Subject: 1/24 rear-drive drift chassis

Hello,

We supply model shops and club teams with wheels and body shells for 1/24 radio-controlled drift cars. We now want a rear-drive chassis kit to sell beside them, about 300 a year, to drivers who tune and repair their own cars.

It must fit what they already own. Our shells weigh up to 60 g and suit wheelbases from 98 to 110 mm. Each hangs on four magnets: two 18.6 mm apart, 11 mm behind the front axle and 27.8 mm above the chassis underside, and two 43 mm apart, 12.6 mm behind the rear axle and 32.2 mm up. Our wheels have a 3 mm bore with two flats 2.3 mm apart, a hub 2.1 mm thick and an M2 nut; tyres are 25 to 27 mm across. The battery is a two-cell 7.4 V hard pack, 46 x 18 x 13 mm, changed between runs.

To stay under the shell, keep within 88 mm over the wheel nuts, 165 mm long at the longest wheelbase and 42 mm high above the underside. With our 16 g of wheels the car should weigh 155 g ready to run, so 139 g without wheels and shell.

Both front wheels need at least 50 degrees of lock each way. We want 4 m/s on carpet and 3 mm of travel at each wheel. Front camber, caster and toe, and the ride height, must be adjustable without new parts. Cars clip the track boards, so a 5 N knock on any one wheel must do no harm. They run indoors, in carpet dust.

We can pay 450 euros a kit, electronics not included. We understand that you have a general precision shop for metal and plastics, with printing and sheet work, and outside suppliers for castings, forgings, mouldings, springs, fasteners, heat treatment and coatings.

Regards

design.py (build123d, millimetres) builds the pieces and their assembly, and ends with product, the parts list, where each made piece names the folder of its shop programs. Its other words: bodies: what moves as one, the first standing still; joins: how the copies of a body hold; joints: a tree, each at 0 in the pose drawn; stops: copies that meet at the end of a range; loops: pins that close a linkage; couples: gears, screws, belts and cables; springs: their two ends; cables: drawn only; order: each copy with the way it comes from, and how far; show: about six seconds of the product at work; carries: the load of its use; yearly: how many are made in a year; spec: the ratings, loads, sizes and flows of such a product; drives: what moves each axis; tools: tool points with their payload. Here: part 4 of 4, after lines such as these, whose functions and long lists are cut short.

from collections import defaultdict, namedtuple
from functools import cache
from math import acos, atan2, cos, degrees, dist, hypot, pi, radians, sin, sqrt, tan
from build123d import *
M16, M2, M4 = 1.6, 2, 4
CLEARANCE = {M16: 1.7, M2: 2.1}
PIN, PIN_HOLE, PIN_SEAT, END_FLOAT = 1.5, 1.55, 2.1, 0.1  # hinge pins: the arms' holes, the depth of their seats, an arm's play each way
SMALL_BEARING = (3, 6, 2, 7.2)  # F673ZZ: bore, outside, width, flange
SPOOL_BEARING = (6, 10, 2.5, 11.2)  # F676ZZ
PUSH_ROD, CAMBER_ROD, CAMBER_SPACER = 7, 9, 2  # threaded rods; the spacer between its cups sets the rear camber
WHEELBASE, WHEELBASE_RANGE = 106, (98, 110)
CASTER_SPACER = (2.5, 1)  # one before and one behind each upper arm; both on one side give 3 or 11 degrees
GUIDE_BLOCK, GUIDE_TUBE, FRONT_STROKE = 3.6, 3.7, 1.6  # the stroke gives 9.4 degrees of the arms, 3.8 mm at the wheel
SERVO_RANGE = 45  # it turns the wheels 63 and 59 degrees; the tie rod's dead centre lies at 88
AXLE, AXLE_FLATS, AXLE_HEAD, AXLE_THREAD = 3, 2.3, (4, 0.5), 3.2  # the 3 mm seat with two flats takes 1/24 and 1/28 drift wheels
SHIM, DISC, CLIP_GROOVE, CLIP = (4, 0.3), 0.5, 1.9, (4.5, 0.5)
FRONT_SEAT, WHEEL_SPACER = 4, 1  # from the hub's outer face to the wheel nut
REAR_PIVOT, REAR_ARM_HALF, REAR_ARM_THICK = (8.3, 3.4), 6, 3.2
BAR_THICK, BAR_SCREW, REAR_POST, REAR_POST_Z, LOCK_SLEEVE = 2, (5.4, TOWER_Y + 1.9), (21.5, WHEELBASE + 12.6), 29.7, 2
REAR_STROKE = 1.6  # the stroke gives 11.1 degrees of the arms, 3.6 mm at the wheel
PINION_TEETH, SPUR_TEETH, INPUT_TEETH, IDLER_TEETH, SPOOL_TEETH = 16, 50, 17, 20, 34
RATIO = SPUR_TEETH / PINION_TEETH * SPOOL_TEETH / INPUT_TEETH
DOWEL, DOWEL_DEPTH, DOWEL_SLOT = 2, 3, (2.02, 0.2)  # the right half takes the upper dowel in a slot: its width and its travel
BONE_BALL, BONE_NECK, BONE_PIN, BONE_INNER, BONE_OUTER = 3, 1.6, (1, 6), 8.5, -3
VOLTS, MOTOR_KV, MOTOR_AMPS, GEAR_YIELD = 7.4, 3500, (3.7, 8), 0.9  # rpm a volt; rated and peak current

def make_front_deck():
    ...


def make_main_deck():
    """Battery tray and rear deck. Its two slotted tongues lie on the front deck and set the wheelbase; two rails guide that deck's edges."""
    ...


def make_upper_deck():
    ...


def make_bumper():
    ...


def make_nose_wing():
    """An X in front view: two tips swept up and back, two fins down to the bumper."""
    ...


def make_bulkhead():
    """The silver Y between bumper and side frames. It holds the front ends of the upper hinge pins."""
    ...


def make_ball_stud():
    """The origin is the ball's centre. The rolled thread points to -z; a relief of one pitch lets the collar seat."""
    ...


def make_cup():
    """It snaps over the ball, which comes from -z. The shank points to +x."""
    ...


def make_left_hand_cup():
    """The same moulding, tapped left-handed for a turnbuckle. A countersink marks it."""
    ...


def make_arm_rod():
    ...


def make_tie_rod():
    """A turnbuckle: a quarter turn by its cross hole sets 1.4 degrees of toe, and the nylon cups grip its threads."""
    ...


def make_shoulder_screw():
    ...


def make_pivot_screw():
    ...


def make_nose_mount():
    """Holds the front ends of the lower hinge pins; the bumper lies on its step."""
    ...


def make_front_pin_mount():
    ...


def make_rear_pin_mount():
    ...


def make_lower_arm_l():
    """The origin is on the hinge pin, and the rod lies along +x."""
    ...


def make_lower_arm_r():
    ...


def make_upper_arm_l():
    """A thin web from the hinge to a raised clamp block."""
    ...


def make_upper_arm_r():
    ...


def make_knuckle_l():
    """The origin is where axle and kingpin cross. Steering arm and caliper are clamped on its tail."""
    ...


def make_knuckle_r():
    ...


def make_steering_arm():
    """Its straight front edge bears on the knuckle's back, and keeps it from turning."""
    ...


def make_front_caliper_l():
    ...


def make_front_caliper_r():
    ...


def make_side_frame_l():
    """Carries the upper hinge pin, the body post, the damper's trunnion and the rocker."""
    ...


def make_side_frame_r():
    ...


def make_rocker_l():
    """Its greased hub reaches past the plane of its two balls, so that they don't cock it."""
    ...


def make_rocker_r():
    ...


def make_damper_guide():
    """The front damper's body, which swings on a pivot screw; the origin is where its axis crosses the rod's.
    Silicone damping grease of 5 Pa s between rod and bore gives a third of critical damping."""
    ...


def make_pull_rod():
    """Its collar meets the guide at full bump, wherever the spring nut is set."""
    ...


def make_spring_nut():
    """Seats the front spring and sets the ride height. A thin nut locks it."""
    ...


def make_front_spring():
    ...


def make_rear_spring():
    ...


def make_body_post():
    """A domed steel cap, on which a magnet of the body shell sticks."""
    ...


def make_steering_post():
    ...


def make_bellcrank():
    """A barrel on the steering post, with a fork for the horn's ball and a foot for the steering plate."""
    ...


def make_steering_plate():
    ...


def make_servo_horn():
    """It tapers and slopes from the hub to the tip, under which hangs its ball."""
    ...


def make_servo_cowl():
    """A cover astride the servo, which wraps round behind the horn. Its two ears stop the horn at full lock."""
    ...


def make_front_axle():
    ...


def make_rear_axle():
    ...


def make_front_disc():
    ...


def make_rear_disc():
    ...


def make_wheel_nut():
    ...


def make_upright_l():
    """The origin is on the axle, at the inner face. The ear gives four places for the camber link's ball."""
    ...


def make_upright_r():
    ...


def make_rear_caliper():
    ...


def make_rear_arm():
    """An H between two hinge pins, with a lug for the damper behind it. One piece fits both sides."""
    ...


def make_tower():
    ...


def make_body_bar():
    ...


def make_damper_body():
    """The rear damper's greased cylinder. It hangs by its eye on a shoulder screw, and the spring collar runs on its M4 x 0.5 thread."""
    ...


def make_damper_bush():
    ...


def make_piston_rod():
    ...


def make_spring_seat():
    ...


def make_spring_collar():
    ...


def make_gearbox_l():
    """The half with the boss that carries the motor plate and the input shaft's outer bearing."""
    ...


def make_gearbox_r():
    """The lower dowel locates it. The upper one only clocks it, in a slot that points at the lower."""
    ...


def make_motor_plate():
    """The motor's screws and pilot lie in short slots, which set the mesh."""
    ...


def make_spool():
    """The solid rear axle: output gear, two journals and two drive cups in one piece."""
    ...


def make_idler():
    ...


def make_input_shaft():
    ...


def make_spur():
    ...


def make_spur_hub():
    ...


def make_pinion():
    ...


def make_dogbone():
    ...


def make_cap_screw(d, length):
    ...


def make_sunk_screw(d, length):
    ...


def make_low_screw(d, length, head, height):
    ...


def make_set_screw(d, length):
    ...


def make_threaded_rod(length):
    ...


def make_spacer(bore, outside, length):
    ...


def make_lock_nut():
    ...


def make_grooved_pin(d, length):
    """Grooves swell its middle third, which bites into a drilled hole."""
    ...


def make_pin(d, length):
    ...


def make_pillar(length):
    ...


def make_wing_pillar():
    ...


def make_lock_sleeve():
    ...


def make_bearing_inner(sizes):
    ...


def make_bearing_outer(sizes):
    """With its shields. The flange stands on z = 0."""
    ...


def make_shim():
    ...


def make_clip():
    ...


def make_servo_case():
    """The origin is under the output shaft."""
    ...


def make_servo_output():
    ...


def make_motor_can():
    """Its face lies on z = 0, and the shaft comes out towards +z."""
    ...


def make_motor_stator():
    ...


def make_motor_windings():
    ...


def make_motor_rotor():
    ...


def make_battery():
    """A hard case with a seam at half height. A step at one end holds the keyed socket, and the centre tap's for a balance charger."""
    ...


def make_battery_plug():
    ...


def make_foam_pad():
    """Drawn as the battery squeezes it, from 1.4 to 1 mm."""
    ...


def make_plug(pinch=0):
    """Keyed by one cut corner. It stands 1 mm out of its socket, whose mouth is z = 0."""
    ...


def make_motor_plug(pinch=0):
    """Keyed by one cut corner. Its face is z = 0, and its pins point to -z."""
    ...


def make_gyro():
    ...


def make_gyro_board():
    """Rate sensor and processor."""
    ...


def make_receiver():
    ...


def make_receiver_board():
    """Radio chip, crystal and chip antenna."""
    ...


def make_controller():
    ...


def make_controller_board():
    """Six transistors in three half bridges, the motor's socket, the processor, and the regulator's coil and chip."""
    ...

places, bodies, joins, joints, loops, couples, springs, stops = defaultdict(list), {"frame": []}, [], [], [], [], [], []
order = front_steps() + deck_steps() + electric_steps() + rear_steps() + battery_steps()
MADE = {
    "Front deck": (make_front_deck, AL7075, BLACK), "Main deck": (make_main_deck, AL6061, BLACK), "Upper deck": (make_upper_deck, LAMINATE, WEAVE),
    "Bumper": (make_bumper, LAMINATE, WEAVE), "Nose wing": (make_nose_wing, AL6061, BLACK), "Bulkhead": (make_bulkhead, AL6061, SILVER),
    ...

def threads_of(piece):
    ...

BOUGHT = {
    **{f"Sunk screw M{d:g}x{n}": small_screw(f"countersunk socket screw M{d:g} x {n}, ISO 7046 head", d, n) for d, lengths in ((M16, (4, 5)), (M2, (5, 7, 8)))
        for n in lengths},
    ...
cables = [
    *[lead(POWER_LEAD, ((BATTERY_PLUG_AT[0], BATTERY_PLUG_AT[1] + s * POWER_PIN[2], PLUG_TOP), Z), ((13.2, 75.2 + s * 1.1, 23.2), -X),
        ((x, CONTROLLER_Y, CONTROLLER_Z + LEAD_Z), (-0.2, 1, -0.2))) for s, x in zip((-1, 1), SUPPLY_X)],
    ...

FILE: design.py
def axle_torque(amps):
    return round(30 / pi / MOTOR_KV * amps * RATIO * GEAR_YIELD, 3)


def pose(steering, drive, left, right, seconds):
    move = {"steering": steering, "drive": drive}
    for hand, share in (("L", left), ("R", right)):
        move |= {f"front damper {hand}": share * FRONT_STROKE, f"rear damper {hand}": share * REAR_STROKE, f"front axle {hand}": drive / 2}
    return {"move": move, "seconds": seconds, "steady": True}


if __name__ == "__main__":
    assembly = Compound(children=[
        *[at * make_front_deck() for at in places["Front deck"]],  # Front deck
        *[at * make_main_deck() for at in places["Main deck"]],  # Main deck
        *[at * make_upper_deck() for at in places["Upper deck"]],  # Upper deck
        *[at * make_bumper() for at in places["Bumper"]],  # Bumper
        *[at * make_nose_wing() for at in places["Nose wing"]],  # Nose wing
        *[at * make_bulkhead() for at in places["Bulkhead"]],  # Bulkhead
        *[at * make_ball_stud() for at in places["Ball stud"]],  # Ball stud
        *[at * make_cup() for at in places["Cup"]],  # Cup
        *[at * make_left_hand_cup() for at in places["Left-hand cup"]],  # Left-hand cup
        *[at * make_arm_rod() for at in places["Arm rod"]],  # Arm rod
        *[at * make_tie_rod() for at in places["Tie rod"]],  # Tie rod
        *[at * make_shoulder_screw() for at in places["Shoulder screw"]],  # Shoulder screw
        *[at * make_pivot_screw() for at in places["Pivot screw"]],  # Pivot screw
        *[at * make_nose_mount() for at in places["Nose mount"]],  # Nose mount
        *[at * make_front_pin_mount() for at in places["Front pin mount"]],  # Front pin mount
        *[at * make_rear_pin_mount() for at in places["Rear pin mount"]],  # Rear pin mount
        *[at * make_lower_arm_l() for at in places["Lower arm L"]],  # Lower arm L
        *[at * make_lower_arm_r() for at in places["Lower arm R"]],  # Lower arm R
        *[at * make_upper_arm_l() for at in places["Upper arm L"]],  # Upper arm L
        *[at * make_upper_arm_r() for at in places["Upper arm R"]],  # Upper arm R
        *[at * make_knuckle_l() for at in places["Knuckle L"]],  # Knuckle L
        *[at * make_knuckle_r() for at in places["Knuckle R"]],  # Knuckle R
        *[at * make_steering_arm() for at in places["Steering arm"]],  # Steering arm
        *[at * make_front_caliper_l() for at in places["Front caliper L"]],  # Front caliper L
        *[at * make_front_caliper_r() for at in places["Front caliper R"]],  # Front caliper R
        *[at * make_side_frame_l() for at in places["Side frame L"]],  # Side frame L
        *[at * make_side_frame_r() for at in places["Side frame R"]],  # Side frame R
        *[at * make_rocker_l() for at in places["Rocker L"]],  # Rocker L
        *[at * make_rocker_r() for at in places["Rocker R"]],  # Rocker R
        *[at * make_damper_guide() for at in places["Damper guide"]],  # Damper guide
        *[at * make_pull_rod() for at in places["Pull rod"]],  # Pull rod
        *[at * make_spring_nut() for at in places["Spring nut"]],  # Spring nut
        *[at * make_front_spring() for at in places["Front spring"]],  # Front spring
        *[at * make_rear_spring() for at in places["Rear spring"]],  # Rear spring
        *[at * make_body_post() for at in places["Body post"]],  # Body post
        *[at * make_steering_post() for at in places["Steering post"]],  # Steering post
        *[at * make_bellcrank() for at in places["Bellcrank"]],  # Bellcrank
        *[at * make_steering_plate() for at in places["Steering plate"]],  # Steering plate
        *[at * make_servo_horn() for at in places["Servo horn"]],  # Servo horn
        *[at * make_servo_cowl() for at in places["Servo cowl"]],  # Servo cowl
        *[at * make_front_axle() for at in places["Front axle"]],  # Front axle
        *[at * make_rear_axle() for at in places["Rear axle"]],  # Rear axle
        *[at * make_front_disc() for at in places["Front disc"]],  # Front disc
        *[at * make_rear_disc() for at in places["Rear disc"]],  # Rear disc
        *[at * make_wheel_nut() for at in places["Wheel nut"]],  # Wheel nut
        *[at * make_upright_l() for at in places["Upright L"]],  # Upright L
        *[at * make_upright_r() for at in places["Upright R"]],  # Upright R
        *[at * make_rear_caliper() for at in places["Rear caliper"]],  # Rear caliper
        *[at * make_rear_arm() for at in places["Rear arm"]],  # Rear arm
        *[at * make_tower() for at in places["Tower"]],  # Tower
        *[at * make_body_bar() for at in places["Body bar"]],  # Body bar
        *[at * make_damper_body() for at in places["Damper body"]],  # Damper body
        *[at * make_damper_bush() for at in places["Damper bush"]],  # Damper bush
        *[at * make_piston_rod() for at in places["Piston rod"]],  # Piston rod
        *[at * make_spring_seat() for at in places["Spring seat"]],  # Spring seat
        *[at * make_spring_collar() for at in places["Spring collar"]],  # Spring collar
        *[at * make_gearbox_l() for at in places["Gearbox L"]],  # Gearbox L
        *[at * make_gearbox_r() for at in places["Gearbox R"]],  # Gearbox R
        *[at * make_motor_plate() for at in places["Motor plate"]],  # Motor plate
        *[at * make_spool() for at in places["Spool"]],  # Spool
        *[at * make_idler() for at in places["Idler"]],  # Idler
        *[at * make_input_shaft() for at in places["Input shaft"]],  # Input shaft
        *[at * make_spur() for at in places["Spur"]],  # Spur
        *[at * make_spur_hub() for at in places["Spur hub"]],  # Spur hub
        *[at * make_pinion() for at in places["Pinion"]],  # Pinion
        *[at * make_dogbone() for at in places["Dogbone"]],  # Dogbone
        *[at * make_sunk_screw(M16, 4) for at in places["Sunk screw M1.6x4"]],  # Sunk screw M1.6x4
        *[at * make_sunk_screw(M16, 5) for at in places["Sunk screw M1.6x5"]],  # Sunk screw M1.6x5
        *[at * make_sunk_screw(M2, 5) for at in places["Sunk screw M2x5"]],  # Sunk screw M2x5
        *[at * make_sunk_screw(M2, 7) for at in places["Sunk screw M2x7"]],  # Sunk screw M2x7
        *[at * make_sunk_screw(M2, 8) for at in places["Sunk screw M2x8"]],  # Sunk screw M2x8
        *[at * make_cap_screw(M16, 6) for at in places["Cap screw M1.6x6"]],  # Cap screw M1.6x6
        *[at * make_cap_screw(M16, 10) for at in places["Cap screw M1.6x10"]],  # Cap screw M1.6x10
        *[at * make_cap_screw(M2, 4) for at in places["Cap screw M2x4"]],  # Cap screw M2x4
        *[at * make_cap_screw(M2, 5) for at in places["Cap screw M2x5"]],  # Cap screw M2x5
        *[at * make_low_screw(M16, 4, 3, 1.2) for at in places["Pan screw M1.6x4"]],  # Pan screw M1.6x4
        *[at * make_low_screw(M16, 5, 3, 1.2) for at in places["Pan screw M1.6x5"]],  # Pan screw M1.6x5
        *[at * make_set_screw(M16, 2) for at in places["Set screw M1.6x2"]],  # Set screw M1.6x2
        *[at * make_set_screw(M16, 3) for at in places["Set screw M1.6x3"]],  # Set screw M1.6x3
        *[at * make_set_screw(M2, 2) for at in places["Set screw M2x2"]],  # Set screw M2x2
        *[at * make_threaded_rod(PUSH_ROD) for at in places["Threaded rod 7"]],  # Threaded rod 7
        *[at * make_threaded_rod(CAMBER_ROD) for at in places["Threaded rod 9"]],  # Threaded rod 9
        *[at * make_grooved_pin(PIN, 2 * REAR_ARM_HALF) for at in places["Grooved pin"]],  # Grooved pin
        *[at * make_pin(PIN, 14) for at in places["Hinge pin 14"]],  # Hinge pin 14
        *[at * make_pin(PIN, 16) for at in places["Hinge pin 16"]],  # Hinge pin 16
        *[at * make_pillar(12) for at in places["Pillar 12"]],  # Pillar 12
        *[at * make_pillar(14) for at in places["Pillar 14"]],  # Pillar 14
        *[at * make_cap_screw(M16, 2) for at in places["Clamp screw"]],  # Clamp screw
        *[at * make_cap_screw(M16, 2) for at in places["Battery screw"]],  # Battery screw
        *[at * make_lock_nut() for at in places["Lock nut"]],  # Lock nut
        *[at * make_low_screw(M16, 4, 2.4, 1.6) for at in places["Small screw M1.6x4"]],  # Small screw M1.6x4
        *[at * make_low_screw(M2, 4, 4.3, 0.6) for at in places["Wafer screw M2x4"]],  # Wafer screw M2x4
        *[at * make_low_screw(M2, 4, 4.3, 1.1) for at in places["Horn screw"]],  # Horn screw
        *[at * make_wing_pillar() for at in places["Wing pillar"]],  # Wing pillar
        *[at * make_lock_sleeve() for at in places["Lock sleeve"]],  # Lock sleeve
        *[at * make_pin(DOWEL, 5) for at in places["Dowel"]],  # Dowel
        *[at * make_clip() for at in places["E-clip"]],  # E-clip
        *[at * make_grooved_pin(*BONE_PIN) for at in places["Drive pin"]],  # Drive pin
        *[at * make_shim() for at in places["Shim"]],  # Shim
        *[at * make_bearing_inner(SMALL_BEARING) for at in places["Bearing 3x6 inner ring"]],  # Bearing 3x6 inner ring
        *[at * make_bearing_outer(SMALL_BEARING) for at in places["Bearing 3x6 outer ring"]],  # Bearing 3x6 outer ring
        *[at * make_bearing_inner(SPOOL_BEARING) for at in places["Bearing 6x10 inner ring"]],  # Bearing 6x10 inner ring
        *[at * make_bearing_outer(SPOOL_BEARING) for at in places["Bearing 6x10 outer ring"]],  # Bearing 6x10 outer ring
        *[at * make_servo_case() for at in places["Servo case"]],  # Servo case
        *[at * make_servo_output() for at in places["Servo output"]],  # Servo output
        *[at * make_motor_can() for at in places["Motor can"]],  # Motor can
        *[at * make_motor_rotor() for at in places["Motor rotor"]],  # Motor rotor
        *[at * make_battery() for at in places["Battery"]],  # Battery
        *[at * make_battery_plug() for at in places["Battery plug"]],  # Battery plug
        *[at * make_controller() for at in places["Speed controller"]],  # Speed controller
        *[at * make_receiver() for at in places["Receiver"]],  # Receiver
        *[at * make_gyro() for at in places["Gyro"]],  # Gyro
        *[at * make_plug() for at in places["Plug"]],  # Plug
        *[at * make_foam_pad() for at in places["Foam pad"]],  # Foam pad
        *[at * make_spacer(CLEARANCE[M16], 3, CAMBER_SPACER) for at in places["Spacer"]],  # Spacer
        *[at * make_spacer(PIN_HOLE, *CASTER_SPACER) for at in places["Caster spacer"]],  # Caster spacer
        *[at * make_spacer(AXLE + 0.05, CLIP[0], WHEEL_SPACER) for at in places["Wheel spacer"]],  # Wheel spacer
        *[at * make_gyro_board() for at in places["Gyro board"]],  # Gyro board
        *[at * make_receiver_board() for at in places["Receiver board"]],  # Receiver board
        *[at * make_controller_board() for at in places["Controller board"]],  # Controller board
        *[at * make_motor_windings() for at in places["Motor windings"]],  # Motor windings
        *[at * make_motor_stator() for at in places["Motor stator"]],  # Motor stator
        *[at * make_motor_plug() for at in places["Motor plug"]],  # Motor plug
    ])

product = {
    "name": "1/24 RC drift car chassis",
    "yearly": 300,
    "pieces": {**{name: {"folder": make.__name__[5:], "material": material, "finish": finish, **({"threads": threads_of(name)} if threads_of(name) else {})}
        for name, (make, material, finish) in MADE.items()}, **BOUGHT},
    "bodies": bodies,
    "joins": joins,
    "joints": joints,
    "stops": stops,  # the dampers' ends; on tyres of 25 to 27 mm the deck meets a flat floor before full bump
    "loops": loops,
    "couples": couples + [
        {"follows": "idler", "drive": "drive", "ratio": -SPOOL_TEETH / IDLER_TEETH, "between": ["Idler-1", "Spool-1"]},
        {"follows": "input shaft", "drive": "idler", "ratio": -IDLER_TEETH / INPUT_TEETH, "between": ["Input shaft-1", "Idler-1"]},
        {"follows": "motor", "drive": "input shaft", "ratio": -SPUR_TEETH / PINION_TEETH, "between": ["Pinion-1", "Spur-1"]},
    ],
    "springs": springs,
    "cables": cables,
    "drives": [
        {"joint": "steering", "by": ["Servo case-1", "Servo output-1"], "rated": 0.05, "peak": 0.15, "speed": 750},
        {"joint": "drive", "by": ["Motor can-1", "Motor rotor-1"], "rated": axle_torque(MOTOR_AMPS[0]), "peak": axle_torque(MOTOR_AMPS[1]),
            "speed": round(6 * MOTOR_KV * VOLTS / RATIO)},
    ],
    "tools": [{"on": "Body bar-1", "at": [0, WHEELBASE / 2, REAR_POST_Z], "payload_kg": 0.06}],  # the body shell lies on all four posts
    "carries": [{"on": [f"Body post-{n}" for n in (1, 2, 3, 4)], "newtons": 0.6}],  # a body shell of 60 g
    "order": order,
    "show": [
        pose(30, 180, 0, 0.6, 0.8),
        pose(-SERVO_RANGE, 720, 0, 0.9, 1.4),
        pose(SERVO_RANGE, 1260, 0.9, 0, 1.6),
        pose(0, 1620, 0.9, 0.9, 1.1),
        pose(0, 1800, 0, 0, 1.1),
    ],
    "spec": {"grams": 139, "volts": VOLTS},
}
